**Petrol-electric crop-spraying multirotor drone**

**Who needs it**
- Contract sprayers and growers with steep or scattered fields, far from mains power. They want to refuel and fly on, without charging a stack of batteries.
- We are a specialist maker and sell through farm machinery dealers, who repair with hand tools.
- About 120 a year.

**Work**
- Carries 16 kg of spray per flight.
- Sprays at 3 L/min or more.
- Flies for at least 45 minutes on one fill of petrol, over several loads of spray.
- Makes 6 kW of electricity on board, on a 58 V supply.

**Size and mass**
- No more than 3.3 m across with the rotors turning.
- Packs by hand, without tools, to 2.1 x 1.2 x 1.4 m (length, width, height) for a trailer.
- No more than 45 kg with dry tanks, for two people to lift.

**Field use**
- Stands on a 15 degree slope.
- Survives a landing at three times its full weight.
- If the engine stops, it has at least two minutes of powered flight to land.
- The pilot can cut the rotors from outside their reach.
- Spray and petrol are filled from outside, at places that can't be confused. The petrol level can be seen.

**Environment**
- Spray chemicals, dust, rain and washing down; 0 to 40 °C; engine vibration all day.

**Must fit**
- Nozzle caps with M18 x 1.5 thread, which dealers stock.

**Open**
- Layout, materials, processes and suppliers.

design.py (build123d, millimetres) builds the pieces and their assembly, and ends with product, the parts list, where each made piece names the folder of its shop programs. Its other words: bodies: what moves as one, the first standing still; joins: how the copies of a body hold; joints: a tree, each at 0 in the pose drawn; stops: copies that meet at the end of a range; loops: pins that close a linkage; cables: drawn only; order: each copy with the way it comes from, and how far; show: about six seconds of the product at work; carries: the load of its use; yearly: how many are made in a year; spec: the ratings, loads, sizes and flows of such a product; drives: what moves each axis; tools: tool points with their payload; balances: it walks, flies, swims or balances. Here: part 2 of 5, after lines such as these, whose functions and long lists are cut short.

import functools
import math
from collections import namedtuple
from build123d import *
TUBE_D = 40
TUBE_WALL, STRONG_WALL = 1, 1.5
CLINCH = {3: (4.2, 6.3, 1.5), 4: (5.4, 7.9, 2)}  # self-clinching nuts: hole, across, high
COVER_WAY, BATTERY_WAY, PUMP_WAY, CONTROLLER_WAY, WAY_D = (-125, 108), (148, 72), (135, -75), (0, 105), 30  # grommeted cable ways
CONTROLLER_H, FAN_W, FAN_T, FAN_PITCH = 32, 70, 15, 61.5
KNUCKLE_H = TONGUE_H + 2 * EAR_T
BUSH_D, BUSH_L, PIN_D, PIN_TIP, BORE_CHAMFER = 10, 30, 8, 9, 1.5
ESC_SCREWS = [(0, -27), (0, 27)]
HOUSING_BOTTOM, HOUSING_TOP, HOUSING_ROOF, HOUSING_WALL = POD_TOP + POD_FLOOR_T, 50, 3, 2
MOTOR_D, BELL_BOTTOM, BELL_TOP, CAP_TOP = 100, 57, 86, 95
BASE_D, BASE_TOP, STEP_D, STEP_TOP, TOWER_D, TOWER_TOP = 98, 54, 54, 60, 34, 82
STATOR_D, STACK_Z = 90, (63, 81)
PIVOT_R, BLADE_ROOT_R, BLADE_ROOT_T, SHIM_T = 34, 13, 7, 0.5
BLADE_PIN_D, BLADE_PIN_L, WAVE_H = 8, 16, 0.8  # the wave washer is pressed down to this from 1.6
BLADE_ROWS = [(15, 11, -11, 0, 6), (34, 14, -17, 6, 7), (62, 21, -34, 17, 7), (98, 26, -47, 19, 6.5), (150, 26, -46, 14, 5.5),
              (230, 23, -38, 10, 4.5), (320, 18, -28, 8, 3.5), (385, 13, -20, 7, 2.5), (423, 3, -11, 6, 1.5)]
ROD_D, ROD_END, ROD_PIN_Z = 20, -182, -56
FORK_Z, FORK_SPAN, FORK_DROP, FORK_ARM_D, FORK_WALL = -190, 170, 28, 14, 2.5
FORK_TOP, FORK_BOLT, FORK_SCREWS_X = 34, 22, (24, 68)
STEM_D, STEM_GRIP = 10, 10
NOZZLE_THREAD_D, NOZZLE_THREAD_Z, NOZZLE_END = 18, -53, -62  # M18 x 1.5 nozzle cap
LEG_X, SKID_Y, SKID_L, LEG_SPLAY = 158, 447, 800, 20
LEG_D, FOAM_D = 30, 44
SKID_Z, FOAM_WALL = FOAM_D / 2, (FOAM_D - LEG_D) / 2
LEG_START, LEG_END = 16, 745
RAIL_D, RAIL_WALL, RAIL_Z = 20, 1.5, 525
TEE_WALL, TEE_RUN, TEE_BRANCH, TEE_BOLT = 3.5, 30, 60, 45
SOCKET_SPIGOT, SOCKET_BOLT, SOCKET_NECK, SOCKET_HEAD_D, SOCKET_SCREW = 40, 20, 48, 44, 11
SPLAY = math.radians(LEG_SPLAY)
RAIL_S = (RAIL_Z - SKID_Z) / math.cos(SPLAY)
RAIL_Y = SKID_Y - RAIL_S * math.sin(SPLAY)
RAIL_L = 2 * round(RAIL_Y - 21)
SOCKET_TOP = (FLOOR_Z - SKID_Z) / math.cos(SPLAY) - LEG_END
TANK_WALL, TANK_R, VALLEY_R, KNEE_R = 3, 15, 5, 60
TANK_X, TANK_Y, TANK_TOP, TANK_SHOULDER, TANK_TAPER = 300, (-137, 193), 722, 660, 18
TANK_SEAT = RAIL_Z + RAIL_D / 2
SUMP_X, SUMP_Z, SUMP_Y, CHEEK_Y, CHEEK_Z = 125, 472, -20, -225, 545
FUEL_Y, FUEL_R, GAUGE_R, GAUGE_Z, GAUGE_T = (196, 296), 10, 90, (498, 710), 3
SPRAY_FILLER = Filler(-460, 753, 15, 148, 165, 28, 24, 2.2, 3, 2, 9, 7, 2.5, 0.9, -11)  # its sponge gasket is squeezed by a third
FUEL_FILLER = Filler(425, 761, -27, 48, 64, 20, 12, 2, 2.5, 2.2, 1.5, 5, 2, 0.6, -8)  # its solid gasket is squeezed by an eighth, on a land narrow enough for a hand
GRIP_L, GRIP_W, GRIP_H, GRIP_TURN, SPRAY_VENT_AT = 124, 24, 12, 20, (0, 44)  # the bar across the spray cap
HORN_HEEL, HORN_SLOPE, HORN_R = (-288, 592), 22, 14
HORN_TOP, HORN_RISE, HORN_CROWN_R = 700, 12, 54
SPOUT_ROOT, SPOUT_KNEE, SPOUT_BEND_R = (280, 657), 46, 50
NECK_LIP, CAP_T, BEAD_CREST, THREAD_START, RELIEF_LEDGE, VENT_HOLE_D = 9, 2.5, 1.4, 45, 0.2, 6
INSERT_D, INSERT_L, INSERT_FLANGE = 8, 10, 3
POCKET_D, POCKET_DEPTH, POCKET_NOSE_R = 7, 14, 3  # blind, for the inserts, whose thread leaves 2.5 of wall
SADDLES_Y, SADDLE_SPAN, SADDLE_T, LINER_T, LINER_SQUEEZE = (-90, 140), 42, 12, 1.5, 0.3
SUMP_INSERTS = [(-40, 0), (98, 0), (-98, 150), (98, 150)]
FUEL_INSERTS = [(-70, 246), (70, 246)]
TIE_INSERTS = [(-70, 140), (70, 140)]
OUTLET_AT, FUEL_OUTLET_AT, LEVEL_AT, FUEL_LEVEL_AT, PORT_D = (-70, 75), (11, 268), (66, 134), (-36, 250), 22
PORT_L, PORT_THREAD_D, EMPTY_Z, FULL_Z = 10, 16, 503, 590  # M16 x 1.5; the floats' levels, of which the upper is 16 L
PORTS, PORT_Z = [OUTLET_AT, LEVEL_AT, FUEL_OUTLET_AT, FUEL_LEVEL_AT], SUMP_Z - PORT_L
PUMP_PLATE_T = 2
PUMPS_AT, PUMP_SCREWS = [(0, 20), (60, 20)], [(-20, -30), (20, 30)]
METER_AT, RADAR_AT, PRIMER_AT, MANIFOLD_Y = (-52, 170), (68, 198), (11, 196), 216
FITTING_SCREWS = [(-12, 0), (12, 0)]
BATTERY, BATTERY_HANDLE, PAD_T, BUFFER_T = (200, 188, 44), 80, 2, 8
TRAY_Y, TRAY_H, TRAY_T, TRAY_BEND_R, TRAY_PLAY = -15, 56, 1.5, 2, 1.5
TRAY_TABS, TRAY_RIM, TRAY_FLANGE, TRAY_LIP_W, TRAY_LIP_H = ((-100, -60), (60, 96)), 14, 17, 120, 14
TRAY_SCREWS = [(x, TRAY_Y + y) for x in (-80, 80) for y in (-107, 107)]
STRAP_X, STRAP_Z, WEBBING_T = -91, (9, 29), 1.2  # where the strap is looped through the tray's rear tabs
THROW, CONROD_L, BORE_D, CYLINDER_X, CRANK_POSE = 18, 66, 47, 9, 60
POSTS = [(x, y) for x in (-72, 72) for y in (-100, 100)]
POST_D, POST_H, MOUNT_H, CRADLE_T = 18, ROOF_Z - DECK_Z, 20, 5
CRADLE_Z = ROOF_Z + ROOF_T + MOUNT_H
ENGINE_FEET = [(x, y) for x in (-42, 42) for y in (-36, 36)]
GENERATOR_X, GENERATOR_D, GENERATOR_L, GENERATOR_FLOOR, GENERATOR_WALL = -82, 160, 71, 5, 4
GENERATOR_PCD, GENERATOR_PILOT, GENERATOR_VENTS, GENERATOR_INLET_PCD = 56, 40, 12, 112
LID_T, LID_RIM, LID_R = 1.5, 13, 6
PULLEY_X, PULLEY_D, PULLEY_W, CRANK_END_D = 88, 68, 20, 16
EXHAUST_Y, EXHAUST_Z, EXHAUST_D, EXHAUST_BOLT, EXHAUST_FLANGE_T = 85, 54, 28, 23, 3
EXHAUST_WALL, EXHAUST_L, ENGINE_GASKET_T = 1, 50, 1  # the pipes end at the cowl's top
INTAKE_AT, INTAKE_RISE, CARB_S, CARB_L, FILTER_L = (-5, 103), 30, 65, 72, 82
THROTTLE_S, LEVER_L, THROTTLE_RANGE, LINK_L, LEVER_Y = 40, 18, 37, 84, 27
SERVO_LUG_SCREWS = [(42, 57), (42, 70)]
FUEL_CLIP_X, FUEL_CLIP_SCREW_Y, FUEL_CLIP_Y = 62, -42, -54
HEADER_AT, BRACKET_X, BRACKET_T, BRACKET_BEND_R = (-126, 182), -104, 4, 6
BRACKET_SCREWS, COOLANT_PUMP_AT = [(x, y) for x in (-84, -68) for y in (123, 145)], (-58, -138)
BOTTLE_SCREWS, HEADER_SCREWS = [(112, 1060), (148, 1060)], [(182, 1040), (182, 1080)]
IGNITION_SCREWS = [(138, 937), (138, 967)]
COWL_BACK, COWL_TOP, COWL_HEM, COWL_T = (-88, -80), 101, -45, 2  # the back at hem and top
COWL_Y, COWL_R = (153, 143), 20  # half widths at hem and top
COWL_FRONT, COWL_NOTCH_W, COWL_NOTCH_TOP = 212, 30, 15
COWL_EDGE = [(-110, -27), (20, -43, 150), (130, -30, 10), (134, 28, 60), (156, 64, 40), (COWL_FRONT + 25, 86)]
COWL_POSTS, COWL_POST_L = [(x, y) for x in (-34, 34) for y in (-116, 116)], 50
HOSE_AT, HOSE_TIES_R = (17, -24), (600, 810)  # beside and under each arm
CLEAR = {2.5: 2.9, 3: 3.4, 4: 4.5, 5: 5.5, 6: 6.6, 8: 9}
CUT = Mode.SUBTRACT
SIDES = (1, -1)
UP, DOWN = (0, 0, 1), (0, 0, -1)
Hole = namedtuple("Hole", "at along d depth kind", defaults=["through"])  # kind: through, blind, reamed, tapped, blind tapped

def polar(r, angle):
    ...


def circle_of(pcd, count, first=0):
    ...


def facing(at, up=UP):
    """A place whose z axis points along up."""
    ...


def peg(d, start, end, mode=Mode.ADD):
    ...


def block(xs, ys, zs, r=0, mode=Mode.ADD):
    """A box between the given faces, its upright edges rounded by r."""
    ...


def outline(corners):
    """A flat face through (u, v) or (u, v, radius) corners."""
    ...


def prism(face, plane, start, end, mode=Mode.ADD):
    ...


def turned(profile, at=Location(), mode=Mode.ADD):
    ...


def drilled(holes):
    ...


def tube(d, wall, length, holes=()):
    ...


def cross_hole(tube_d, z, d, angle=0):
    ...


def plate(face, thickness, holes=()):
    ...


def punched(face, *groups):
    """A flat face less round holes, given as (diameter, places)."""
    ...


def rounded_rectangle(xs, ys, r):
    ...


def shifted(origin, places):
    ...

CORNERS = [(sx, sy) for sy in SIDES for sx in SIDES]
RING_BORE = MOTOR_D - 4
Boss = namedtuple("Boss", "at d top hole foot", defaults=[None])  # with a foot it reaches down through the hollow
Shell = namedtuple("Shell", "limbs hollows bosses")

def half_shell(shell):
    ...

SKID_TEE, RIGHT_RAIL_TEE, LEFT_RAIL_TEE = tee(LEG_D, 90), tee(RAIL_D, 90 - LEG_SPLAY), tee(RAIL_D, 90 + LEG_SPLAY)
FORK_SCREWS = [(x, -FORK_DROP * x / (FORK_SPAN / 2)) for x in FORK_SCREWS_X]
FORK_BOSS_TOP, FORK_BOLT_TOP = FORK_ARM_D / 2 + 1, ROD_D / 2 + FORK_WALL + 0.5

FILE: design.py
FORK = Shell([((0, -9), (0, FORK_TOP), ROD_D + 2 * FORK_WALL),
              *(((s * 6, -2), (s * (FORK_SPAN / 2 - 3), 1 - FORK_DROP), FORK_ARM_D) for s in SIDES),
              *(((s * FORK_SPAN / 2, -FORK_DROP - STEM_GRIP), (s * FORK_SPAN / 2, STEM_GRIP - FORK_DROP), STEM_D + 2 * FORK_WALL + 1) for s in SIDES)],
             [((0, -6.5), (0, FORK_TOP + 6), ROD_D),
              *(((s * 6, -2), (s * (FORK_SPAN / 2 - 3), 1 - FORK_DROP), FORK_ARM_D - 2 * FORK_WALL) for s in SIDES),
              *(((s * FORK_SPAN / 2, -FORK_DROP - STEM_GRIP - 5), (s * FORK_SPAN / 2, STEM_GRIP + 5 - FORK_DROP), STEM_D) for s in SIDES)],
             [Boss((0, FORK_BOLT), 8, FORK_BOLT_TOP, 3.2), *(Boss((s * x, y), 7.5, FORK_BOSS_TOP, hole, 0) for x, y in FORK_SCREWS for s, hole in zip(SIDES, (3.1, 2.3)))])


def make_fork_half():
    """Two of these, face to face, clamp the drop rod and both nozzle stems."""
    return half_shell(FORK)


def make_skid_tee_half():
    return half_shell(SKID_TEE)


def make_right_rail_tee():
    return half_shell(RIGHT_RAIL_TEE)


def make_left_rail_tee():
    return half_shell(LEFT_RAIL_TEE)


# ---------------------------------------------------------------- landing gear

LEG_L = LEG_END - LEG_START
LEG_HOLES = [cross_hole(LEG_D, TEE_BOLT - LEG_START, 4.2, 90), cross_hole(LEG_D, RAIL_S - LEG_START, 4.2), cross_hole(LEG_D, LEG_L - SOCKET_BOLT, 4.2)]
SKID_HOLES = [cross_hole(LEG_D, SKID_L / 2 + s * LEG_X, 4.2, 90) for s in SIDES]
RAIL_HOLES = [cross_hole(RAIL_D, RAIL_L / 2 + s * (RAIL_Y - TEE_BOLT), 4.2) for s in SIDES]
FOAM_GAP = TEE_RUN + 1
END_FOAM_L, MIDDLE_FOAM_L = SKID_L / 2 - LEG_X - FOAM_GAP, 2 * (LEG_X - FOAM_GAP)


def make_leg():
    return tube(LEG_D, STRONG_WALL, LEG_L, LEG_HOLES)


def make_skid():
    return tube(LEG_D, TUBE_WALL, SKID_L, SKID_HOLES)


def make_rail():
    return tube(RAIL_D, RAIL_WALL, RAIL_L, RAIL_HOLES)


def make_end_sleeve():
    return tube(FOAM_D, FOAM_WALL, END_FOAM_L)


def make_middle_sleeve():
    return tube(FOAM_D, FOAM_WALL, MIDDLE_FOAM_L)


SPIGOT_R = LEG_D / 2 - STRONG_WALL - 0.15
SOCKET_BLANK_TOP = 74
SOCKET_PROFILE = [(0, SOCKET_BLANK_TOP), (SOCKET_HEAD_D / 2, SOCKET_BLANK_TOP), (SOCKET_HEAD_D / 2, SOCKET_NECK + 4), (LEG_D / 2, SOCKET_NECK - 3), (LEG_D / 2, 0), (SPIGOT_R, 0),
                  (SPIGOT_R, 1 - SOCKET_SPIGOT), (SPIGOT_R - 1, -SOCKET_SPIGOT), (0, -SOCKET_SPIGOT)]
SOCKET_FACE = Pos(0, 0, SOCKET_TOP) * Rot(-LEG_SPLAY, 0, 0)
SOCKET_BORE = Hole((0, 0, -SOCKET_SPIGOT), UP, 22, 76, "blind")
SOCKET_FACE_HOLES = [Hole(tuple((SOCKET_FACE * Pos(u * SOCKET_SCREW, v * SOCKET_SCREW)).position), (0, -math.sin(SPLAY), -math.cos(SPLAY)), 5, 9, "blind tapped") for u, v in CORNERS]
SOCKET_CROSS_HOLE = cross_hole(2 * SPIGOT_R, -SOCKET_BOLT, 4.2)


def make_leg_socket():
    """Plugs into a leg; its head is faced at the leg's splay."""
    with BuildPart() as socket:
        turned(SOCKET_PROFILE)
        split(bisect_by=Plane(SOCKET_FACE), keep=Keep.BOTTOM)
        drilled([SOCKET_BORE, SOCKET_CROSS_HOLE, *SOCKET_FACE_HOLES])
    return socket.part


# ---------------------------------------------------------------- tanks


def inset_corners(corners, inset):
    """The corners of an anticlockwise convex outline whose sides have moved inward."""
    moved = []
    for before, here, after in zip(corners[-1:] + corners[:-1], corners, corners[1:] + corners[:1]):
        a, b = (Vector(here) - Vector(before)).normalized(), (Vector(after) - Vector(here)).normalized()
        inward = Vector(-a.Y - b.Y, a.X + b.X) / (1 + a.dot(b))
        moved.append(tuple(Vector(here) + inward * inset)[:2])
    return moved


def tank_lobe(corners, half_length, inset):
    """A (y, z) outline drawn out along x."""
    moved = inset_corners([c[:2] for c in corners], inset)
    prism(outline([(*p, *(r - inset for r in c[2:])) for p, c in zip(moved, corners)]), Plane.YZ, inset - half_length, half_length - inset)


def creases(shape, hollow):
    """A solid's sharp edges: its valleys if hollow, else its ridges."""
    def is_wanted(edge):
        p = edge @ 0.5
        normals = [face.normal_at(p) for face in shape.faces() if any(edge.is_same(e) for e in face.edges())]
        return len(normals) == 2 and normals[0].get_angle(normals[1]) > 50 and shape.is_inside(p + (normals[0] - normals[1]).normalized() * 0.2) == hollow

    return shape.edges().filter_by(is_wanted)


def mouth(filler):
    """The middle of a filler's rim; z points out of the neck."""
    return Pos(0, filler.y, filler.z) * Rot(filler.lean, 0, 0)


FLANK = math.tan(math.radians(30))


def thread_bead(root, crest, z, lead):
    """One right-handed turn with 30 degree flanks, from height z upward."""
    foot = BEAD_CREST / 2 + abs(crest - root) * FLANK
    section = Plane.XZ * outline([(root, z - foot), (crest, z - BEAD_CREST / 2), (crest, z + BEAD_CREST / 2), (root, z + foot)])
    return Solid.sweep(section.face(), Edge.make_helix(lead, lead, crest, (0, 0, z)), is_frenet=True)


def finish_neck(form, filler, inset):
    """Outside, the thread; inside, the round that the powder leaves under the lip."""
    r = filler.neck_d / 2
    if inset:
        fillet(form.faces().filter_by(GeomType.PLANE).sort_by_distance(mouth(filler).position)[0].edges(), filler.lip_r)
    else:
        add(mouth(filler) * Rot(0, 0, THREAD_START) * thread_bead(r - 0.3, r + filler.bead, filler.bead_z, filler.lead))


def horn(inset):
    """The crowned wedge that carries the spray filler out from under the frame, and its neck."""
    at, r, top = mouth(SPRAY_FILLER), SPRAY_FILLER.neck_d / 2 - inset, -inset
    underside = Plane((0, *HORN_HEEL), z_dir=(0, *polar(1, 90 - HORN_SLOPE))).offset(inset)
    across = Plane((0, CHEEK_Y, HORN_TOP), x_dir=(1, 0, 0), z_dir=(0, *polar(1, 180 - HORN_RISE)))
    with BuildPart() as neck:
        turned([(0, -200), (r, -200), (r, top), (0, top)], at)
        split(bisect_by=underside)
        fillet(neck.edges().filter_by(GeomType.ELLIPSE), HORN_R - inset)
    with BuildPart() as wedge:
        prism(outline([(2 - r, -200), (r - 2, -200), (r - 2, top, HORN_CROWN_R - inset), (2 - r, top, HORN_CROWN_R - inset)]), across, -60, 290)
        split(bisect_by=underside)
        fillet(wedge.faces().sort_by(Axis(underside.origin, underside.z_dir))[0].edges().group_by(SortBy.LENGTH)[-1], HORN_R - inset)
        split(bisect_by=Plane(at * Rot(-90, 0, 0)))
        split(bisect_by=Plane.XZ.offset(-CHEEK_Y - 12))
    return wedge.part, neck.part


def spout(inset):
    """The fuel filler's curved neck."""
    at = mouth(FUEL_FILLER)
    with BuildLine() as way:
        FilletPolyline((at * Pos(0, 0, -inset)).position, (at * Pos(0, 0, -SPOUT_KNEE)).position, (0, *SPOUT_ROOT), radius=SPOUT_BEND_R)
    return Solid.sweep(at * Pos(0, 0, -inset) * Face(Wire.make_circle(FUEL_FILLER.neck_d / 2 - inset)), way.wire())


@functools.cache
def spray_tank_form(inset):
    left, right = TANK_Y
    shoulder = [(right, TANK_SHOULDER, KNEE_R), (right - TANK_TAPER, TANK_TOP)]
    wedge, neck = horn(inset)
    with BuildPart() as form:
        tank_lobe([(left, TANK_SEAT, TANK_R + 3), (right, TANK_SEAT), *shoulder, (left + TANK_TAPER, TANK_TOP), (left, TANK_SHOULDER, KNEE_R)], TANK_X, inset)
        tank_lobe([(SUMP_Y, SUMP_Z, KNEE_R), (right, SUMP_Z), *shoulder, (CHEEK_Y, TANK_TOP), (CHEEK_Y, CHEEK_Z)], SUMP_X, inset)
        fillet(creases(form.solid(), True), VALLEY_R + inset)
        fillet(creases(form.solid(), False), TANK_R - inset)
        add(wedge)
        fillet(creases(form.solid(), True), VALLEY_R + inset)
        add(neck)
        finish_neck(form, SPRAY_FILLER, inset)
    return form.part


@functools.cache
def fuel_tank_form(inset):
    back, front = FUEL_Y
    low, high = GAUGE_Z
    with BuildPart() as form:
        tank_lobe([(back, SUMP_Z), (front, SUMP_Z), (front, TANK_TOP), (back, TANK_TOP)], SUMP_X, inset)
        fillet(form.edges(), FUEL_R - inset)
        r = GAUGE_R - inset / 2
        panel = outline([(-r, high - inset / 2, 12), (-r, low + inset / 2, r - 2), (r, low + inset / 2, r - 2), (r, high - inset / 2, 12)])
        extrude(Plane.XZ.offset(inset - front) * panel, -GAUGE_T, taper=45)  # the raised panel through which the fuel shows
        add(spout(inset))
        fillet(creases(form.solid(), True), VALLEY_R + inset)
        finish_neck(form, FUEL_FILLER, inset)
    return form.part


def port(at, z, d):
    """A hole in a tank's top or underside."""
    return Hole((*at, z), DOWN if z == TANK_TOP else UP, d, TANK_WALL + 1)


def filler_opening(filler):
    return Hole(tuple(mouth(filler).position), tuple(-Plane(mouth(filler)).z_dir), filler.neck_d - 2 * NECK_LIP, 2 * TANK_WALL)


SADDLE_INSERTS = [(sx * LEG_X + s * SADDLE_SPAN / 2, y) for sx in SIDES for y in SADDLES_Y for s in SIDES]
TANK_INSERTS = [*(port(p, TANK_SEAT, POCKET_D) for p in SADDLE_INSERTS), *(port(p, SUMP_Z, POCKET_D) for p in SUMP_INSERTS), *(port(p, TANK_TOP, POCKET_D) for p in TIE_INSERTS)]
FUEL_TANK_INSERTS = [port(p, z, POCKET_D) for z in (SUMP_Z, TANK_TOP) for p in FUEL_INSERTS]
TANK_HOLES = [port(p, SUMP_Z, PORT_D) for p in (OUTLET_AT, LEVEL_AT)]
FUEL_TANK_HOLES = [port(p, SUMP_Z, PORT_D) for p in (FUEL_OUTLET_AT, FUEL_LEVEL_AT)]
POCKET = [(0, 0), (POCKET_D / 2, 0), (POCKET_D / 2, POCKET_DEPTH, POCKET_NOSE_R), (0, POCKET_DEPTH)]


def insert_pockets(holes):
    """The wall grows unbroken over a pin in the mould, so no fixing goes through to the liquid."""
    r, top = POCKET_D / 2 + TANK_WALL, POCKET_DEPTH + TANK_WALL
    for hole in holes:
        turned([(0, 1), (r + 0.4, 1), (r + 0.4, TANK_WALL), (r - 0.2, top, POCKET_NOSE_R + TANK_WALL), (0, top)], facing(hole.at, hole.along))
        turned(POCKET, facing(hole.at, hole.along), CUT)


def make_spray_tank():
    """Its two lobes lie on the rails, and its sump hangs between them. It is filled with 16 L, a third of its room, up to the level switch's upper float."""
    with BuildPart() as tank:
        add(spray_tank_form(0))
        add(spray_tank_form(TANK_WALL), mode=CUT)
        insert_pockets(TANK_INSERTS)
        drilled([*TANK_HOLES, filler_opening(SPRAY_FILLER)])
    return tank.part


def make_fuel_tank():
    with BuildPart() as tank:
        add(fuel_tank_form(0))
        add(fuel_tank_form(TANK_WALL), mode=CUT)
        insert_pockets(FUEL_TANK_INSERTS)
        drilled([*FUEL_TANK_HOLES, filler_opening(FUEL_FILLER)])
    return tank.part


def cap_bore_r(filler):
    return filler.neck_d / 2 + filler.bead + filler.play


def grip_bar(inset):
    """The hollow bar across the spray cap."""
    sections = []
    for z, length, width in ((0, GRIP_L, GRIP_W), (CAP_T + GRIP_H - inset, GRIP_L - 2 * GRIP_H, GRIP_W - 4)):
        with BuildSketch(Plane.XY.offset(z), mode=Mode.PRIVATE) as section:
            SlotOverall(length - 2 * inset, width - 2 * inset, rotation=GRIP_TURN)
        sections.append(section.sketch.wire())
    return Solid.make_loft(sections, ruled=True)


def cap_rim(filler):
    return CAP_T - filler.cap_h


def cap_relief(filler):
    """Radius and depth of the groove in which the thread runs out and the gasket lies."""
    return cap_bore_r(filler) + 0.2, filler.lead + 1


def cap_thread_z(filler):
    """The middle of the cap's thread groove at the start of the neck's turn; their lower flanks bear."""
    return filler.bead_z - filler.gasket_gap + filler.play * FLANK - 0.05


def cap_room(filler):
    """A cap's hollow as moulded, with the hole for its vent and the band in which the thread is cut."""
    r, vent = cap_bore_r(filler), SPRAY_VENT_AT if filler is SPRAY_FILLER else (0, 0)
    crest, band = r - filler.bead, -cap_relief(filler)[1] - 1.5 * filler.lead
    with BuildPart() as room:
        turned([(0, cap_rim(filler)), (r + 0.3, cap_rim(filler)), (r + 0.15, band - filler.bead * FLANK), (crest + 0.1, band), (crest - 0.1, 0), (0, 0)])
        peg(VENT_HOLE_D, (*vent, 0), (*vent, CAP_T))
        if filler is SPRAY_FILLER:
            add(grip_bar(CAP_T))
    return room.part


def cap_moulding(filler):
    """A ribbed cap; z = 0 is the face that presses the gasket."""
    rim, r = cap_rim(filler), cap_bore_r(filler) + CAP_T
    with BuildPart() as cap:
        turned([(0, rim), (r + filler.cap_h / 50, rim), (r, CAP_T, 2), (0, CAP_T)])
        with PolarLocations(0, filler.ribs):
            add(Solid.make_loft([(Pos(0, 0, z) * rounded_rectangle((r - 1, x), (-y, y), 0.5)).wire() for z, x, y in ((rim, filler.cap_d / 2, 1.5), (0, filler.cap_d / 2 - 0.6, 1))]))
        if filler is SPRAY_FILLER:
            add(grip_bar(0))
        add(cap_room(filler), mode=CUT)
    return cap.part


def filler_cap(filler):
    """The thread has the neck's form, moved outward by the play: it still grips a neck that has shrunk 1 % more or less."""
    r, (relief_r, relief) = cap_bore_r(filler), cap_relief(filler)
    with BuildPart() as cap:
        add(cap_moulding(filler))
        peg(2 * relief_r, (0, 0, -relief), (0, 0, -RELIEF_LEDGE), CUT)
        for turn in (-2, -1, 0):
            add(Rot(0, 0, THREAD_START) * thread_bead(r - filler.bead - 0.4, r, cap_thread_z(filler) + turn * filler.lead, filler.lead), mode=CUT)
    return cap.part


def make_spray_cap():
    return filler_cap(SPRAY_FILLER)


def make_fuel_cap():
    return filler_cap(FUEL_FILLER)


def gasket_face(filler):
    with BuildSketch() as face:
        Circle(cap_relief(filler)[0] + 0.4)  # pressed into the cap, behind its thread
        Circle(filler.neck_d / 2 - filler.gasket_land, mode=CUT)
    return face.sketch


def make_spray_gasket():
    return plate(gasket_face(SPRAY_FILLER), SPRAY_FILLER.gasket_t)


def make_fuel_gasket():
    return plate(gasket_face(FUEL_FILLER), FUEL_FILLER.gasket_t)


SADDLE_TOP = RAIL_D / 2 - INSERT_FLANGE
SADDLE_SEAT_R = RAIL_D / 2 + LINER_T - LINER_SQUEEZE
SADDLE_HOLES = [Hole((s * SADDLE_SPAN / 2, SADDLE_TOP, SADDLE_T / 2), (0, -1, 0), CLEAR[5], SADDLE_TOP + 1) for s in SIDES]


def saddle_face():
    r, foot = SADDLE_SEAT_R + 2, SADDLE_SPAN / 2 + 6
    half = [(r, -r - 1, 8.5), (r, -1, 3.5), (foot, -1, 1), (foot, SADDLE_TOP, 1)]
    return outline(half + [(-x, y, radius) for x, y, radius in half[::-1]])


def saddle_seat():
    with BuildSketch() as face:
        with Locations((0, RAIL_D / 2)):
            SlotCenterToCenter(RAIL_D, 2 * SADDLE_SEAT_R, rotation=90)
    return face.sketch


def make_saddle():
    """Seats hard on two inserts, so that only its rubber liner's squeeze pulls on the tank"""
    with BuildPart() as saddle:
        prism(saddle_face(), Plane.XY, 0, SADDLE_T)
        prism(saddle_seat(), Plane.XY, 0, SADDLE_T, CUT)
        drilled(SADDLE_HOLES)
    return saddle.part


PUMP_PLATE_SCREWS = [*(p for at in PUMPS_AT for p in shifted(at, PUMP_SCREWS)), *(p for at in (METER_AT, RADAR_AT, PRIMER_AT) for p in shifted(at, FITTING_SCREWS))]


def pump_plate_face():
    shape = outline([(-48, -20, 12), (108, -20, 8), (108, 172, 20), (82, 290, 10), (-82, 290, 10), (-110, 150, 20), (-92, 60, 20)])
    return punched(shape, (CLEAR[5], SUMP_INSERTS + FUEL_INSERTS), (CLEAR[4], PUMP_PLATE_SCREWS), (32, PORTS), (60, [(-12, 110)]), (44, [(70, 88), (24, 152), (-52, 208)]))


def make_pump_plate():
    """Carries pumps and fittings under the sump, and the fuel tank beside it."""
    return plate(pump_plate_face(), PUMP_PLATE_T)


def tie_plate_face():
    shape = rounded_rectangle((-80, 80), (TIE_INSERTS[0][1] - 10, FUEL_INSERTS[0][1] + 10), 10)
    return punched(shape, (CLEAR[5], TIE_INSERTS + FUEL_INSERTS), (60, [(-36, 193), (36, 193)]))


def make_tie_plate():
    """Holds the fuel tank's top to the spray tank"""
    return plate(tie_plate_face(), PUMP_PLATE_T)


TRAY_HALF_W, TRAY_END = BATTERY[1] / 2 + TRAY_PLAY + TRAY_T, BATTERY[0] / 2 + TRAY_PLAY
TRAY_WINDOWS = [rounded_rectangle(xs, (-66, 66), 12) for xs in ((-76, -10), (10, 76))]


def make_battery_tray():
    """A channel that hangs under the frame by four tabs. The battery slides in from the tail up to the lip, and a strap closes behind it"""
    t, inner, outer, w = TRAY_T, TRAY_BEND_R, TRAY_BEND_R + TRAY_T, TRAY_HALF_W
    section = [(w, 0, outer), (w, TRAY_H - t, inner), (w + TRAY_FLANGE, TRAY_H - t), (w + TRAY_FLANGE, TRAY_H), (w - t, TRAY_H, outer), (w - t, t, inner)]
    (rear, rear_end), (front_start, front) = TRAY_TABS
    with BuildPart() as tray:
        prism(outline(section[::-1] + [(-c[0], *c[1:]) for c in section]), Plane.YZ, rear, front)
        block((rear_end, front_start), (-2 * w, 2 * w), (TRAY_RIM, TRAY_H), mode=CUT)
        lip = [(front, 0), (TRAY_END + t, 0, outer), (TRAY_END + t, TRAY_LIP_H), (TRAY_END, TRAY_LIP_H), (TRAY_END, t, inner), (front, t)]
        prism(outline(lip), Plane.XZ, -TRAY_LIP_W / 2, TRAY_LIP_W / 2)
        block((STRAP_X - 1.5, STRAP_X + 1.5), (-2 * w, 2 * w), (STRAP_Z[0] - 1, STRAP_Z[1] + 1), mode=CUT)
        for window in TRAY_WINDOWS:
            prism(window, Plane.XY, 0, t, CUT)
        drilled([Hole((x, y - TRAY_Y, TRAY_H), DOWN, CLEAR[4], t) for x, y in TRAY_SCREWS])
    return tray.part


def post_holes(length, d):
    return [Hole((0, 0, 0), UP, d, 2 * d + 1, "blind tapped"), Hole((0, 0, length), DOWN, d, 2 * d + 1, "blind tapped")]


def post(outside, length, d):
    """A round pillar, tapped at both ends."""
    r = outside / 2
    with BuildPart() as pillar:
        turned([(0, 0), (r - 0.5, 0), (r, 0.5), (r, length - 0.5), (r - 0.5, length), (0, length)])
        drilled(post_holes(length, d))
    return pillar.part


def battery_pad_face():
    with BuildSketch() as face:
        add(rounded_rectangle((TRAY_TABS[0][0], TRAY_TABS[1][1]), (2 - BATTERY[1] / 2, BATTERY[1] / 2 - 2), 8))
        add(TRAY_WINDOWS, mode=CUT)
    return face.sketch


def make_battery_pad():
    """Keeps the battery off the metal and from sliding"""
    return plate(battery_pad_face(), PAD_T)


# ---------------------------------------------------------------- engine mounting, generator case and cowl


def make_engine_post():
    """Carries the roof and a rubber mount"""
    return post(POST_D, POST_H, 6)


COOLANT_PUMP_SCREWS = shifted(COOLANT_PUMP_AT, [(-30, 0), (30, 0)])
CRADLE_HOLES = [Hole((*p, CRADLE_T), DOWN, 4, CRADLE_T, "tapped") for p in BRACKET_SCREWS + COOLANT_PUMP_SCREWS]


def cradle_face():
    half = [(88, 116, 12), (54, 116, 12), (26, 50, 10), (-26, 50, 10), (-50, 112, 10), (-18, 128, 5), (-18, 154, 8), (-96, 154, 8), (-90, 96, 20), (-58, 30, 20)]
    shape = outline([(58, 30, 20), (88, 88, 12), *half, *[(x, -y, r) for x, y, r in half[::-1]], (88, -88, 12), (58, -30, 20)])
    return punched(shape, (CLEAR[6], POSTS + ENGINE_FEET), (56, [(0, 0)]))


def make_cradle():
    return plate(cradle_face(), CRADLE_T, CRADLE_HOLES)


# The generator's pieces are drawn along z, from the engine's rear flange backward.
LID_SEAT_R = GENERATOR_D / 2 - LID_T
GENERATOR_PROFILE = [(GENERATOR_PILOT / 2 + 0.5, 0), (GENERATOR_D / 2 - 2, 0), (GENERATOR_D / 2, 2), (GENERATOR_D / 2, GENERATOR_L - LID_RIM), (LID_SEAT_R - 0.1, GENERATOR_L - LID_RIM),
                     (LID_SEAT_R - 0.1, GENERATOR_L - LID_R + 0.5), (LID_SEAT_R - 0.6, GENERATOR_L - LID_R + 1), (GENERATOR_D / 2 - GENERATOR_WALL, GENERATOR_L - LID_R + 1),
                     (GENERATOR_D / 2 - GENERATOR_WALL, GENERATOR_FLOOR), (GENERATOR_PILOT / 2, GENERATOR_FLOOR), (GENERATOR_PILOT / 2, 0.5)]
GENERATOR_BOLTS = circle_of(GENERATOR_PCD, 4, 45)
LID_SCREW_Z, LID_SCREW_ANGLES = GENERATOR_L - 9, (45, 135, 225, 315)


def radial_hole(r, z, angle, d, depth, kind="through"):
    return Hole((*polar(r, angle), z), (*polar(-1, angle), 0), d, depth, kind)


GENERATOR_HOLES = [*(Hole((*p, 0), UP, CLEAR[6], GENERATOR_FLOOR) for p in GENERATOR_BOLTS), *(Hole((*p, 0), UP, 20, GENERATOR_FLOOR) for p in circle_of(GENERATOR_INLET_PCD, 8)),
                   *(radial_hole(GENERATOR_D / 2, 42, 360 * i / GENERATOR_VENTS, 11, GENERATOR_WALL + 1) for i in range(GENERATOR_VENTS)),
                   *(radial_hole(LID_SEAT_R - 0.1, LID_SCREW_Z, a, 2.5, GENERATOR_WALL - 1, "tapped") for a in LID_SCREW_ANGLES)]
LID_HOLES = [radial_hole(GENERATOR_D / 2, LID_SCREW_Z, a, CLEAR[2.5], LID_T + 0.5) for a in LID_SCREW_ANGLES]


def make_generator_housing():
    """Cooling air comes in through its floor and leaves through its wall."""
    with BuildPart() as housing:
        turned(GENERATOR_PROFILE)
        drilled(GENERATOR_HOLES)
    return housing.part


def make_generator_lid():
    rim, top = GENERATOR_L - LID_RIM, GENERATOR_L
    with BuildPart() as lid:
        turned([(0, top), (LID_SEAT_R, top, LID_R - LID_T), (LID_SEAT_R, rim), (GENERATOR_D / 2, rim), (GENERATOR_D / 2, top + LID_T, LID_R), (0, top + LID_T)])
        drilled(LID_HOLES)
    return lid.part


PULLEY_PROFILE = [(CRANK_END_D / 2, 0.5), (CRANK_END_D / 2 + 0.5, 0), (PULLEY_D / 2 - 0.5, 0), (PULLEY_D / 2, 0.5), (PULLEY_D / 2, 6), (PULLEY_D / 2 - 7, 6), (PULLEY_D / 2 - 7, PULLEY_W - 6),
                  (PULLEY_D / 2, PULLEY_W - 6), (PULLEY_D / 2, PULLEY_W - 0.5), (PULLEY_D / 2 - 0.5, PULLEY_W), (CRANK_END_D / 2, PULLEY_W)]
PULLEY_HOLES = [Hole((*p, PULLEY_W), DOWN, 8, PULLEY_W) for p in circle_of(40, 6, 30)]
KEY_W, KEYWAY_TOP = 5, CRANK_END_D / 2 + 2.3  # DIN 6885 key 5 x 5


def make_starting_pulley():
    """Takes a starting cord, should the starter-generator fail."""
    with BuildPart() as pulley:
        turned(PULLEY_PROFILE)
        block((0, KEYWAY_TOP), (-KEY_W / 2, KEY_W / 2), (0, PULLEY_W), mode=CUT)
        drilled(PULLEY_HOLES)
    return pulley.part


EXHAUST_BOLTS = [(-EXHAUST_BOLT, 0), (EXHAUST_BOLT, 0)]


def exhaust_outline():
    with BuildSketch(mode=Mode.PRIVATE) as face:
        SlotCenterToCenter(2 * EXHAUST_BOLT - 22, 40)
    return face.sketch


def exhaust_flange_face():
    return punched(exhaust_outline(), (EXHAUST_D + 0.2, [(0, 0)]), (CLEAR[5], EXHAUST_BOLTS))


def make_exhaust_flange():
    return plate(exhaust_flange_face(), EXHAUST_FLANGE_T)


def make_exhaust_pipe():
    return tube(EXHAUST_D, EXHAUST_WALL, EXHAUST_L)


INTAKE = Pos(INTAKE_AT[0], 0, INTAKE_AT[1]) * Rot(0, 90 - INTAKE_RISE, 0)  # z runs up the intake
THROTTLE_X, _, THROTTLE_Z = (INTAKE * Pos(0, 0, CARB_S + THROTTLE_S)).position
SERVO_AT = (THROTTLE_X, THROTTLE_Z - LINK_L)
SERVO_SCREWS = shifted(SERVO_AT, [(x, z) for x in (-14, 34) for z in (-5, 5)])  # standard servo, 48 x 10
SERVO_PLATE_Y, SERVO_PLATE_T = 11, 3
SERVO_PLATE_HOLES = [Hole((*p, SERVO_PLATE_T), DOWN, 3, SERVO_PLATE_T, "tapped") for p in SERVO_SCREWS]


def servo_plate_face():
    x, z = SERVO_AT
    with BuildSketch() as face:
        add(punched(rounded_rectangle((35, x + 40), (z - 21, z + 15), 4), (CLEAR[4], SERVO_LUG_SCREWS)))
        with Locations((x + 10, z)):
            Rectangle(41, 21, mode=CUT)  # standard servo case, 40 x 20
    return face.sketch


def make_servo_plate():
    return plate(servo_plate_face(), SERVO_PLATE_T, SERVO_PLATE_HOLES)


BRACKET_FOOT_Z, BRACKET_FOOT_END, BRACKET_STEM = CRADLE_Z + CRADLE_T, -60, (114, 154)
BRACKET_ROOT = BRACKET_FOOT_Z + BRACKET_T + BRACKET_BEND_R


def bracket_upright_face():
    """The header bracket's upright, in (y, z), from the end of its bend."""
    left, right = BRACKET_STEM
    shape = outline([(left, BRACKET_ROOT), (right, BRACKET_ROOT), (right, 1010, 10), (192, 1030, 6), (192, 1090, 6), (172, 1090, 6), (160, 1070, 6), (102, 1070, 6), (102, 1050, 6), (left, 1010, 10)])
    return punched(shape, (CLEAR[4], IGNITION_SCREWS + BOTTLE_SCREWS + HEADER_SCREWS), (24, [(160, 1042), (130, 1036)]))


def make_header_bracket():
    """Carries the ignition unit, the coolant header and its overflow bottle behind the cowl."""
    x, z, t, r = BRACKET_X, BRACKET_FOOT_Z, BRACKET_T, BRACKET_BEND_R
    with BuildPart() as bracket:
        prism(bracket_upright_face(), Plane.YZ, x, x + t)
        foot = outline([(x, BRACKET_ROOT + t), (x, z, r + t), (BRACKET_FOOT_END, z), (BRACKET_FOOT_END, z + t), (x + t, z + t, r), (x + t, BRACKET_ROOT + t)])
        prism(foot, Plane.XZ, -BRACKET_STEM[1], -BRACKET_STEM[0])
        drilled([Hole((*p, z), UP, CLEAR[4], t) for p in BRACKET_SCREWS])
    return bracket.part


EXHAUSTS = [(s * CYLINDER_X, s * EXHAUST_Y) for s in SIDES]


def cowl_form(inset):
    rows = zip((COWL_HEM, COWL_TOP - inset), COWL_BACK, COWL_Y)
    with BuildPart() as form:
        loft([Pos(0, 0, z) * rounded_rectangle((x + inset, COWL_FRONT + 40), (inset - y, y - inset), COWL_R + 4 - inset) for z, x, y in rows], ruled=True)
        fillet(form.faces().sort_by(Axis.Z)[-1].edges(), COWL_R - inset)
    return form.part


def cowl_side_scrap():
    """What is trimmed off under the sides' edge and the visor, in (x, z)."""
    return outline([*COWL_EDGE, (COWL_EDGE[-1][0], COWL_HEM - 20), (COWL_EDGE[0][0], COWL_HEM - 20)])


def cowl_notch(side):
    """For a spark plug."""
    return rounded_rectangle((side * CYLINDER_X - COWL_NOTCH_W / 2, side * CYLINDER_X + COWL_NOTCH_W / 2), (COWL_HEM - 20, COWL_NOTCH_TOP), COWL_NOTCH_W / 2 - 1)


def cowl_arch():
    """For the generator, in (y, z)."""
    return outline([(-135, COWL_HEM - 10), (135, COWL_HEM - 10), (66, GENERATOR_D / 2 + 4, 60), (-66, GENERATOR_D / 2 + 4, 60)])


def cowl_hatch():
    """For the intake and the throttle link: the cowl lifts off over the carburettor."""
    return rounded_rectangle((-58, 136), (-52, 42), 24)


COWL_HOLES = [*(Hole((*p, COWL_TOP), DOWN, 54, COWL_T + 1) for p in EXHAUSTS), *(Hole((*p, COWL_TOP), DOWN, CLEAR[4], COWL_T + 1) for p in COWL_POSTS)]


def make_cowl():
    """A hood with a visor, open in front and below."""
    with BuildPart() as cowl:
        add(cowl_form(0))
        add(cowl_form(COWL_T), mode=CUT)
        split(bisect_by=Plane.YZ.offset(COWL_FRONT), keep=Keep.BOTTOM)
        prism(cowl_side_scrap(), Plane.XZ, -200, 200, CUT)
        prism(cowl_arch(), Plane.YZ, COWL_BACK[0] - 1, COWL_BACK[0] + COWL_R, CUT)
        for s in SIDES:
            prism(cowl_notch(s), Plane.XZ, -s * 130, -s * 160, CUT)
        prism(cowl_hatch(), Plane.XY, COWL_TOP - 10, COWL_TOP + 1, CUT)
        drilled(COWL_HOLES)
    return cowl.part

# ---------------------------------------------------------------- bought: fasteners and bearings

HEADS = {"ISO4762": {2.5: (4.5, 2.5, 2), 3: (5.5, 3, 2.5), 4: (7, 4, 3), 5: (8.5, 5, 4), 6: (10, 6, 5), 8: (13, 8, 6)},  # across, high, key
         "ISO7380": {3: (5.7, 1.65, 2), 4: (7.6, 2.2, 2.5), 5: (9.5, 2.75, 3), 6: (10.5, 3.3, 4), 8: (14, 4.4, 5)}}
LOCK_NUTS = {3: (5.5, 2.4, 4), 4: (7, 3.2, 5), 6: (10, 5.2, 7)}  # across flats, hexagon's height, whole height


def hexagon(flats, z0, z1, mode=Mode.ADD):
    prism(outline(circle_of(flats / math.cos(math.radians(30)), 6)), Plane.XY, z0, z1, mode)


@functools.cache
def make_screw(standard, d, length):
    across, high, key = HEADS[standard][d]
    crown = [(across / 2, 0.9 * high), (0.45 * across, high)] if standard == "ISO4762" else [(across / 2, 0.15 * high), (0.45 * across, 0.45 * high), (0.65 * key, high)]
    with BuildPart() as screw:
        turned([(0, -length), (0.39 * d, -length), (d / 2, 0.11 * d - length), (d / 2, 0), (across / 2, 0), *crown, (0, high)])
        hexagon(key, 0.45 * high, high, CUT)
    return screw.part


def make_tapping_screw():
    with BuildPart() as screw:
        turned([(0, -16), (0.3, -16), (1.45, -13.7), (1.45, 0), (2.75, 0), (2.75, 1.3), (1.8, 2.4), (0, 2.4)])
    return screw.part


def make_set_screw():
    with BuildPart() as screw:
        turned([(0, -3), (1.15, -3), (1.5, -2.65), (1.5, 0), (0, 0)])
        hexagon(1.5, -1.2, 0, CUT)
    return screw.part


SHOULDER_THREAD_L = 11


def make_shoulder_screw(length):
    """ISO 7379: a ground 8 mm shoulder and M6."""
    tip = -length - SHOULDER_THREAD_L
    with BuildPart() as screw:
        turned([(0, tip), (2.4, tip), (3, tip + 0.6), (3, -length), (PIN_D / 2 - 0.02, -length), (PIN_D / 2 - 0.02, 0), (6.5, 0), (6.5, 5), (6, 5.5), (0, 5.5)])
        hexagon(4, 2.3, 5.5, CUT)
    return screw.part


def make_lock_pin():
    """A ball lock pin, 8 x 50. Its two balls stand out beyond the far ear until the button is pressed; they are drawn sunk"""
    r, tip = PIN_D / 2 - 0.03, -KNUCKLE_H - PIN_TIP
    with BuildPart() as pin:
        turned([(0, tip), (r - 1, tip), (r, tip + 1.5), (r, 0), (7, 0), (7, 2), (5.5, 4), (5.5, 9), (10, 12), (10, 15, 1), (4, 15), (4, 19, 1), (0, 19)])
        for s in SIDES:
            peg(2.6, (s * (r - 1.2), 0, -KNUCKLE_H - 1.4), (s * (r + 1), 0, -KNUCKLE_H - 1.4), CUT)
            turned([(0, 0), (1.1, 0), (1.1, 1.3, 0.9), (0, 1.3)], facing((s * (r - 1.4), 0, -KNUCKLE_H - 1.4), (s, 0, 0)))
    return pin.part


def make_nut(d):
    flats, high, _ = LOCK_NUTS[d]
    with BuildPart() as nut:
        hexagon(flats, 0, high)
        peg(d, (0, 0, 0), (0, 0, high), CUT)
    return nut.part


def make_clinch_nut(d):
    hole, across, high = CLINCH[d]
    with BuildPart() as nut:
        turned([(d / 2, -0.9), (hole / 2, -0.9), (hole / 2, 0), (across / 2, 0), (across / 2, high), (d / 2, high)])
    return nut.part


@functools.cache
def make_lock_nut(d):
    flats, hex_h, high = LOCK_NUTS[d]
    with BuildPart() as nut:
        hexagon(flats, 0, hex_h)
        turned([(0, hex_h), (0.47 * flats, hex_h), (0.4 * flats, high), (0, high)])
        peg(d, (0, 0, 0), (0, 0, high), CUT)
    return nut.part


@functools.cache
def make_ring(bore, outside, high):
    """Washers, shims, bushes, bearing rings, spring pins and standoffs."""
    return tube(outside, (outside - bore) / 2, high)


def make_cowl_spacer():
    with BuildPart() as spacer:
        hexagon(7, 0, COWL_POST_L)
        peg(4, (0, 0, -6), (0, 0, 0))
        peg(4, (0, 0, COWL_POST_L - 10), (0, 0, COWL_POST_L), CUT)
    return spacer.part


def make_tank_insert():
    """A self-tapping M5 insert with a collar to clamp on; z = 0 is the tank's outer face."""
    r = INSERT_D / 2
    with BuildPart() as insert_:
        turned([(2.5, INSERT_L), (r - 0.8, INSERT_L), (r, INSERT_L - 1.5), (r, 0), (6.5, 0), (6.5, -INSERT_FLANGE), (2.5, -INSERT_FLANGE)])
    return insert_.part


def make_saddle_liner():
    with BuildPart() as liner:
        add(make_ring(2 * (SADDLE_SEAT_R - LINER_T), 2 * SADDLE_SEAT_R, SADDLE_T))
        split(bisect_by=Plane.XZ)
    return liner.part


def make_grommet(sheet, *leads):
    """An open ring; or, with leads as (diameter, places), a closed one that grips each in a hole of its own."""
    r = WAY_D / 2
    bore = 0 if leads else r - 2
    with BuildPart() as grommet:
        turned([(bore, -1.5), (r + 2, -1.5), (r + 2, 0), (r, 0), (r, sheet), (r + 0.6, sheet), (r, sheet + 1.5), (bore, sheet + 1.5)])
        for d, places in leads:
            tap_holes(d, sheet + 3, places, -1.5)
    return grommet.part


def make_cap_vent():
    """A duckbill valve: it lets air in as the tank empties, and no liquid out; z = 0 is the cap's inner face."""
    r = VENT_HOLE_D / 2 + 0.15
    with BuildPart() as vent:
        turned([(0, -6), (1.5, -6), (r + 0.6, 0), (r, 0), (r, CAP_T), (5.5, CAP_T), (5.5, CAP_T + 1), (2, CAP_T + 1), (2, -1), (0, -5)])
    return vent.part


def make_fuel_vent():
    """A breather that lets air in and vapour out; a ball shuts it when the tank tips. z = 0 is the cap's inner face."""
    r = VENT_HOLE_D / 2 + 0.15
    with BuildPart() as vent:
        turned([(1, -5), (2.2, -5), (r + 0.6, 0), (r, 0), (r, CAP_T), (7, CAP_T), (7, CAP_T + 7, 2), (1, CAP_T + 7)])
    return vent.part


def make_fuel_clip():
    """A rubber-lined P-clip; its screw is along z, the hose along y."""
    apart, r = FUEL_CLIP_SCREW_Y - FUEL_CLIP_Y, FUEL_HOSE_D / 2 + 1.5
    with BuildPart() as clip:
        block((-5, apart), (-6, 6), (0, 1.5))
        peg(2 * r, (apart, -6, r), (apart, 6, r))
        peg(FUEL_HOSE_D, (apart, -6, r), (apart, 6, r), CUT)
        tap_holes(CLEAR[4], 1.5, [(0, 0)], 0)
    return clip.part


def make_hose_tie():
    """A figure-of-eight tie round arm and hose; the hose lies toward +x."""
    apart = math.hypot(*HOSE_AT)
    with BuildPart() as tie:
        with BuildSketch():
            Rectangle(apart, 3, align=(Align.MIN, Align.CENTER))
            for x, d in ((0, TUBE_D), (apart, HOSE_D)):
                with Locations((x, 0)):
                    Circle(d / 2 + 1)
                    Circle(d / 2, mode=CUT)
        extrude(amount=4)
    return tie.part


def make_cable_bush(d, lead_d, leads=((0, 0),)):
    """A flanged rubber plug, pressed into a hole of d; z = 0 is under its flange."""
    with BuildPart() as bush:
        r = d / 2
        turned([(0, -7), (r - 0.3, -7), (r + 0.2, -6), (r + 0.2, 0), (r + 1.5, 0), (r + 1.5, 1.5), (0, 1.5)])
        tap_holes(lead_d, 8.5, leads, -7)
    return bush.part


def make_rubber_mount():
    with BuildPart() as mount:
        turned([(0, -10), (3, -10), (3, 0), (15, 0), (15, 2), (13, MOUNT_H / 2, 10), (15, MOUNT_H - 2), (15, MOUNT_H), (3, MOUNT_H), (3, MOUNT_H - 8), (0, MOUNT_H - 8)])
    return mount.part


def tap_holes(d, depth, places, z, way=1):
    for x, y in places:
        peg(d, (x, y, z), (x, y, z + way * depth), CUT)


# ---------------------------------------------------------------- bought: rotor parts


def make_stator():
    """A wound stator with 36 teeth on a spoked carrier"""
    low, high = STACK_Z
    with BuildPart() as stator:
        with BuildSketch(Plane.XY.offset(low)):
            Circle(30)
            with PolarLocations(36.5, 36):
                Rectangle(15, 2.6)
            with PolarLocations(STATOR_D / 2 - 0.9, 36):
                Rectangle(1.6, 6)
            with PolarLocations(23, 6):
                Circle(4, mode=CUT)
        extrude(amount=high - low)
        with BuildSketch(Plane.XY.offset(low - 2.5)):  # the coils
            with PolarLocations(36.5, 36):
                Rectangle(11, 5)
        extrude(amount=high - low + 5)
        peg(TOWER_D + 5, (0, 0, STEP_TOP), (0, 0, low))
        peg(TOWER_D, (0, 0, STEP_TOP), (0, 0, high), CUT)
    return stator.part


def make_magnet_ring():
    """The steel bell with its 42 magnets."""
    with BuildPart() as ring:
        turned([(RING_BORE / 2, BELL_BOTTOM), (MOTOR_D / 2, BELL_BOTTOM), (MOTOR_D / 2, BELL_TOP), (RING_BORE / 2, BELL_TOP)])
        with BuildSketch(Plane.XY.offset(STACK_Z[0])):
            with PolarLocations(STATOR_D / 2 + 2, 42):
                Rectangle(3, 5.6)
        extrude(amount=STACK_Z[1] - STACK_Z[0])
    return ring.part


def make_speed_controller():
    """Potted in an aluminium case that lies on the pod's floor"""
    z = HOUSING_BOTTOM
    with BuildPart() as esc:
        block((-26, 24), (-31, 31), (z, z + 3), 3)
        block((-22, 42), (-21, 21), (z, z + 9), 2)
        block((24, 42), (-21, 21), (z, z + 19), 2)  # the capacitors
        block((-26, -14), (-12, 12), (z, z + 16))  # sealed, keyed sockets for supply, signal, lamp and phases
        tap_holes(CLEAR[3], 3, ESC_SCREWS, z)
    return esc.part


def blade_section(s, lead, trail, pitch, thickness):
    c, n = polar(1, pitch)
    chord = lead - trail
    shape = ((0, 0.02, -0.02), (0.08, 0.36, -0.3), (0.3, 0.5, -0.5), (0.65, 0.36, -0.32), (1, 0.05, -0.05))

    def point(f, height):
        y, z = lead - f * chord, height * thickness
        return s, y * c - z * n, y * n + z * c

    upper, lower = [point(f, h) for f, h, _ in shape[1:]], [point(f, h) for f, _, h in shape[1:]]
    return Wire([Edge.make_spline([*upper[::-1], point(0, 0), *lower], parameters=list(range(9))), Edge.make_line(lower[-1], upper[-1])])


@functools.cache
def make_blade_ccw():
    """Drawn from its pivot along x; the leading edge is at +y."""
    with BuildPart() as blade:
        add(Solid.make_loft([blade_section(*row) for row in BLADE_ROWS]))
        block((0, 18), (-BLADE_ROOT_R, BLADE_ROOT_R), (-BLADE_ROOT_T / 2, BLADE_ROOT_T / 2))
        peg(2 * BLADE_ROOT_R, (0, 0, -BLADE_ROOT_T / 2), (0, 0, BLADE_ROOT_T / 2))
        peg(BLADE_PIN_D + 0.05, (0, 0, -BLADE_ROOT_T), (0, 0, BLADE_ROOT_T), CUT)
    return blade.part


def make_blade_cw():
    return mirror(make_blade_ccw(), Plane.XZ)


# ---------------------------------------------------------------- bought: spray gear

VALVE_Z, STEM_TOP, HOSE_D, FUEL_HOSE_D, FUEL_BORE = -39, 18, 8, 6, 4


def make_nozzle_body():
    """A push-in inlet on top and an anti-drip valve toward +x; the origin is the middle of the stem."""
    collar = STEM_GRIP + 1.1
    with BuildPart() as body:
        turned([(4, STEM_TOP), (6.5, STEM_TOP), (6.5, collar), (STEM_D / 2, collar), (STEM_D / 2, -collar), (7.5, -collar), (7.5, -19), (6, -21), (6, -28), (8, -30), (8, NOZZLE_THREAD_Z),
                (NOZZLE_THREAD_D / 2, NOZZLE_THREAD_Z), (NOZZLE_THREAD_D / 2, NOZZLE_END), (0, NOZZLE_END), (0, STEM_TOP)])
        turned([(0, -10), (7, -10), (7, 9), (11, 9), (11, 20, 2), (6, 20), (5, 30, 2), (0, 30)], facing((0, 0, VALVE_Z), (1, 0, 0)))
        turned([(0, STEM_TOP), (4, STEM_TOP), (4, collar + 1), (2.5, collar + 1), (2.5, -48), (5, -48), (5, NOZZLE_END), (0, NOZZLE_END)], mode=CUT)
    return body.part


def make_nozzle_tip():
    """A 110 degree flat fan tip under its strainer; z = 0 is the body's end."""
    with BuildPart() as tip:
        turned([(0.5, -17), (2.5, -17), (4.6, -13), (4.6, -2), (7.5, -2), (7.5, 0), (4.5, 0), (4.5, 11), (3, 11), (3, -12), (0.5, -15)])
    return tip.part


def make_nozzle_cap():
    """A winged nut that holds tip and strainer against the nozzle body."""
    with BuildPart() as cap:
        turned([(0, 0), (12.5, 0), (12, -13.5, 1.5), (8.5, -13.5), (7, -23), (0, -23)])
        for angle in (0, 90):
            loft([Pos(0, 0, z) * Rot(0, 0, angle) * rounded_rectangle((-x, x), (-y, y), 0.6) for z, x, y in ((0, 16, 1.8), (-11, 15, 1.5))])
        turned([(0, 0), (NOZZLE_THREAD_D / 2, 0), (NOZZLE_THREAD_D / 2, -11), (5.2, -11), (5, -23), (0, -23)], mode=CUT)
    return cap.part


HOSE_TEE_AT, HOSE_TEE_RUN, HOSE_TEE_INLET = (12, 7), 19, 29


def make_hose_tee():
    """A push-in tee for 8 mm hose with a mounting lug; it lies on the fork's boss at z = 0, its inlet toward +y."""
    y, z = HOSE_TEE_AT
    with BuildPart() as tee_:
        block((-5, 5), (-5, y), (0, 4), 2)
        for mode, run, inlet in ((Mode.ADD, 13, 12), (CUT, HOSE_D, HOSE_D - 0.1)):
            peg(run, (-HOSE_TEE_RUN, y, z), (HOSE_TEE_RUN, y, z), mode)
            peg(inlet, (0, y, z), (0, HOSE_TEE_INLET, z), mode)
        peg(3.2, (0, 0, 0), (0, 0, 4), CUT)
    return tee_.part


PORT_SEAL_D, PORT_SEAL_T, OUTLET_L, SWITCH_L = 19, 2, 16, 10


def make_tank_port():
    """A polyethylene boss, spun into the tank's floor until it fuses; z = 0 is the tank's outer face."""
    r, bore = PORT_D / 2, PORT_THREAD_D / 2
    with BuildPart() as boss:
        turned([(bore, TANK_WALL), (r, TANK_WALL), (r, 0), (17, 0), (17, -2), (13.5, -2), (13.5, -PORT_L), (bore, -PORT_L)])
    return boss.part


def make_port_seal():
    """An O-ring; z = 0 is the floor of its groove."""
    with BuildPart() as seal:
        with Locations((0, 0, PORT_SEAL_T / 2)):
            Torus(PORT_SEAL_D / 2, PORT_SEAL_T / 2)
    return seal.part


PORT_GROOVE = 0.75 * PORT_SEAL_T


def port_plug():
    """What screws into a port: thread, hexagon and the O-ring's groove; z = 0 is the port's face."""
    hexagon(24, -5, 0)
    peg(PORT_THREAD_D + 6, (0, 0, -PORT_GROOVE), (0, 0, 0), CUT)
    peg(PORT_THREAD_D, (0, 0, -5), (0, 0, PORT_L))


def make_tank_outlet(hose_d):
    """A screw-in union with a strainer on top and a push-in socket below."""
    with BuildPart() as outlet:
        port_plug()
        turned([(0, PORT_L + 4), (7, PORT_L + 4), (7, -5), (9, -5), (8, -OUTLET_L), (0, -OUTLET_L)])
        peg(hose_d, (0, 0, -OUTLET_L), (0, 0, PORT_L + 4), CUT)
    return outlet.part


def make_level_switch(*levels):
    """A stem with a float at each level."""
    floats = [z - SUMP_Z + PORT_L for z in levels]
    with BuildPart() as switch:
        port_plug()
        peg(8, (0, 0, -SWITCH_L), (0, 0, 0))
        peg(6, (0, 0, 0), (0, 0, floats[-1] + 15))
        for z in floats:
            peg(14, (0, 0, z - 9), (0, 0, z + 9))
    return switch.part


PUMP_Z, PUMP_PORT_X, PUMP_PORT_Y, FITTING_Z = -30, 17, 72, -18  # pumps and fittings hang from z = 0


def make_spray_pump():
    """Its check valves draw at the +x port and deliver at the -x port."""
    with BuildPart() as pump:
        block((-27, 27), (-37, 37), (-8, 0), 5)
        turned([(0, -62), (25, -62, 5), (25, 8), (27, 8), (27, 58, 2), (8, 58), (7, 66), (0, 66)], facing((0, 0, PUMP_Z), (0, 1, 0)))
        for x in (-PUMP_PORT_X, PUMP_PORT_X):
            peg(15, (x, 50, PUMP_Z), (x, PUMP_PORT_Y, PUMP_Z))
            peg(HOSE_D, (x, 30, PUMP_Z), (x, PUMP_PORT_Y, PUMP_Z), CUT)
        peg(24, (0, 28, PUMP_Z), (0, 40, PUMP_Z), CUT)  # the diaphragm's chamber
        turned([(0, -62), (4, -62), (4, -50), (17, -50), (17, -6), (4, -6), (4, 8), (12, 8), (12, 22), (0, 22)], facing((0, 0, PUMP_Z), (0, 1, 0)), CUT)
        tap_holes(4, 7, PUMP_SCREWS, 0, -1)
    return pump.part


def make_pump_rotor():
    """The magnet rotor with the eccentric that works the diaphragm"""
    with BuildPart() as rotor:
        turned([(0, -61), (3.97, -61), (3.97, -49.9), (16.5, -49.9), (16.5, -6.1), (3.97, -6.1), (3.97, 10), (0, 10)])
        peg(16, (2, 0, 10), (2, 0, 20))
    return rotor.part


def fitting_foot():
    block((-17, 17), (-6, 6), (-8, 0), 3)


METER_ANGLES = (180, -45, 0)  # one in, two out
METER_PORTS = [polar(28, a) for a in METER_ANGLES]


def make_flow_meter():
    with BuildPart() as meter:
        fitting_foot()
        turned([(0, -7), (17, -7), (17, -28, 3), (0, -28)])
        for end in METER_PORTS:
            peg(15, (0, 0, FITTING_Z), (*end, FITTING_Z))
        for end in METER_PORTS:
            peg(HOSE_D, (0, 0, FITTING_Z), (*end, FITTING_Z), CUT)
        tap_holes(4, 7, FITTING_SCREWS, 0, -1)
    return meter.part


def make_manifold():
    """One inlet at -x; outlets at +x and, two, toward +y."""
    with BuildPart() as manifold:
        fitting_foot()
        block((-26, 26), (-9, 9), (-27, -7), 3)
        for x in (-12, 12):
            peg(13, (x, 0, FITTING_Z), (x, 17, FITTING_Z))
            peg(8, (x, 0, FITTING_Z), (x, 17, FITTING_Z), CUT)
        peg(8.5, (-26, 0, FITTING_Z), (26, 0, FITTING_Z), CUT)
        tap_holes(4, 7, FITTING_SCREWS, 0, -1)
    return manifold.part


def make_radar():
    with BuildPart() as radar:
        block((-28, 28), (-28, 28), (-16, 0), 6)
        chamfer(radar.faces().sort_by(Axis.Z)[0].edges(), 2)
        tap_holes(4, 7, FITTING_SCREWS, 0, -1)
    return radar.part


PRIMER_Z = -45


def make_primer():
    """The fuel filter and priming bulb, on its clip."""
    with BuildPart() as primer:
        fitting_foot()
        block((-2, 2), (-5, 5), (PRIMER_Z, -7))
        turned([(0, -16), (FUEL_BORE / 2, -16), (FUEL_BORE / 2, -8), (5, -8), (11, 2, 20), (11, 30, 20), (5, 40), (FUEL_BORE / 2, 40), (FUEL_BORE / 2, 48), (0, 48)], facing((0, 0, PRIMER_Z), (0, 1, 0)))
        peg(FUEL_BORE - 1.2, (0, -16, PRIMER_Z), (0, 48, PRIMER_Z), CUT)
        tap_holes(4, 7, FITTING_SCREWS, 0, -1)
    return primer.part


# ---------------------------------------------------------------- bought: supply and avionics


def make_battery():
    length, width, high = BATTERY
    with BuildPart() as battery:
        block((-length / 2, length / 2), (-width / 2, width / 2), (0, high))
        fillet(battery.edges(), 3)
        block((length / 2 - 1, length / 2 + 16), (70, 92), (14, 26), 2)  # anti-spark socket
        block((-length / 2 - BATTERY_HANDLE, 10 - length / 2), (-50, 50), (29, 35), 10)  # its handle reaches the frame's edge
        block((12 - length / 2 - BATTERY_HANDLE, -length / 2), (-42, 42), (29, 35), 4, CUT)
    return battery.part


def make_battery_strap():
    """A hook half and a loop half, each sewn through a slot of the tray, are pressed together behind the battery."""
    t, w, tail = WEBBING_T, TRAY_HALF_W, -BATTERY[0] / 2
    half = [(tail - t, w + t, t), (STRAP_X - 1.5 + t, w + t), (STRAP_X - 1.5 + t, w - TRAY_T), (STRAP_X - 1.5, w - TRAY_T), (STRAP_X - 1.5, w), (tail, w)]
    with BuildPart() as strap:
        prism(outline(half + [(c[0], -c[1], *c[2:]) for c in half[::-1]]), Plane.XY, *STRAP_Z)
    return strap.part


def make_battery_buffer():
    """Keeps the battery down and off the clamp bolts; it hangs from z = 0."""
    with BuildPart() as buffer:
        block((-90, 90), (-10, 10), (-BUFFER_T, 0))
    return buffer.part


def make_battery_guide():
    """Lines the tray's rims and lip, and stands out toward -y; the battery squeezes it by a quarter."""
    with BuildPart() as guide:
        block((-55, 55), (-TRAY_PLAY - 0.5, 0), (TRAY_RIM - 8, TRAY_RIM))
    return guide.part


FAN_SCREWS = [(sx * FAN_PITCH / 2, sy * FAN_PITCH / 2) for sx, sy in CORNERS]
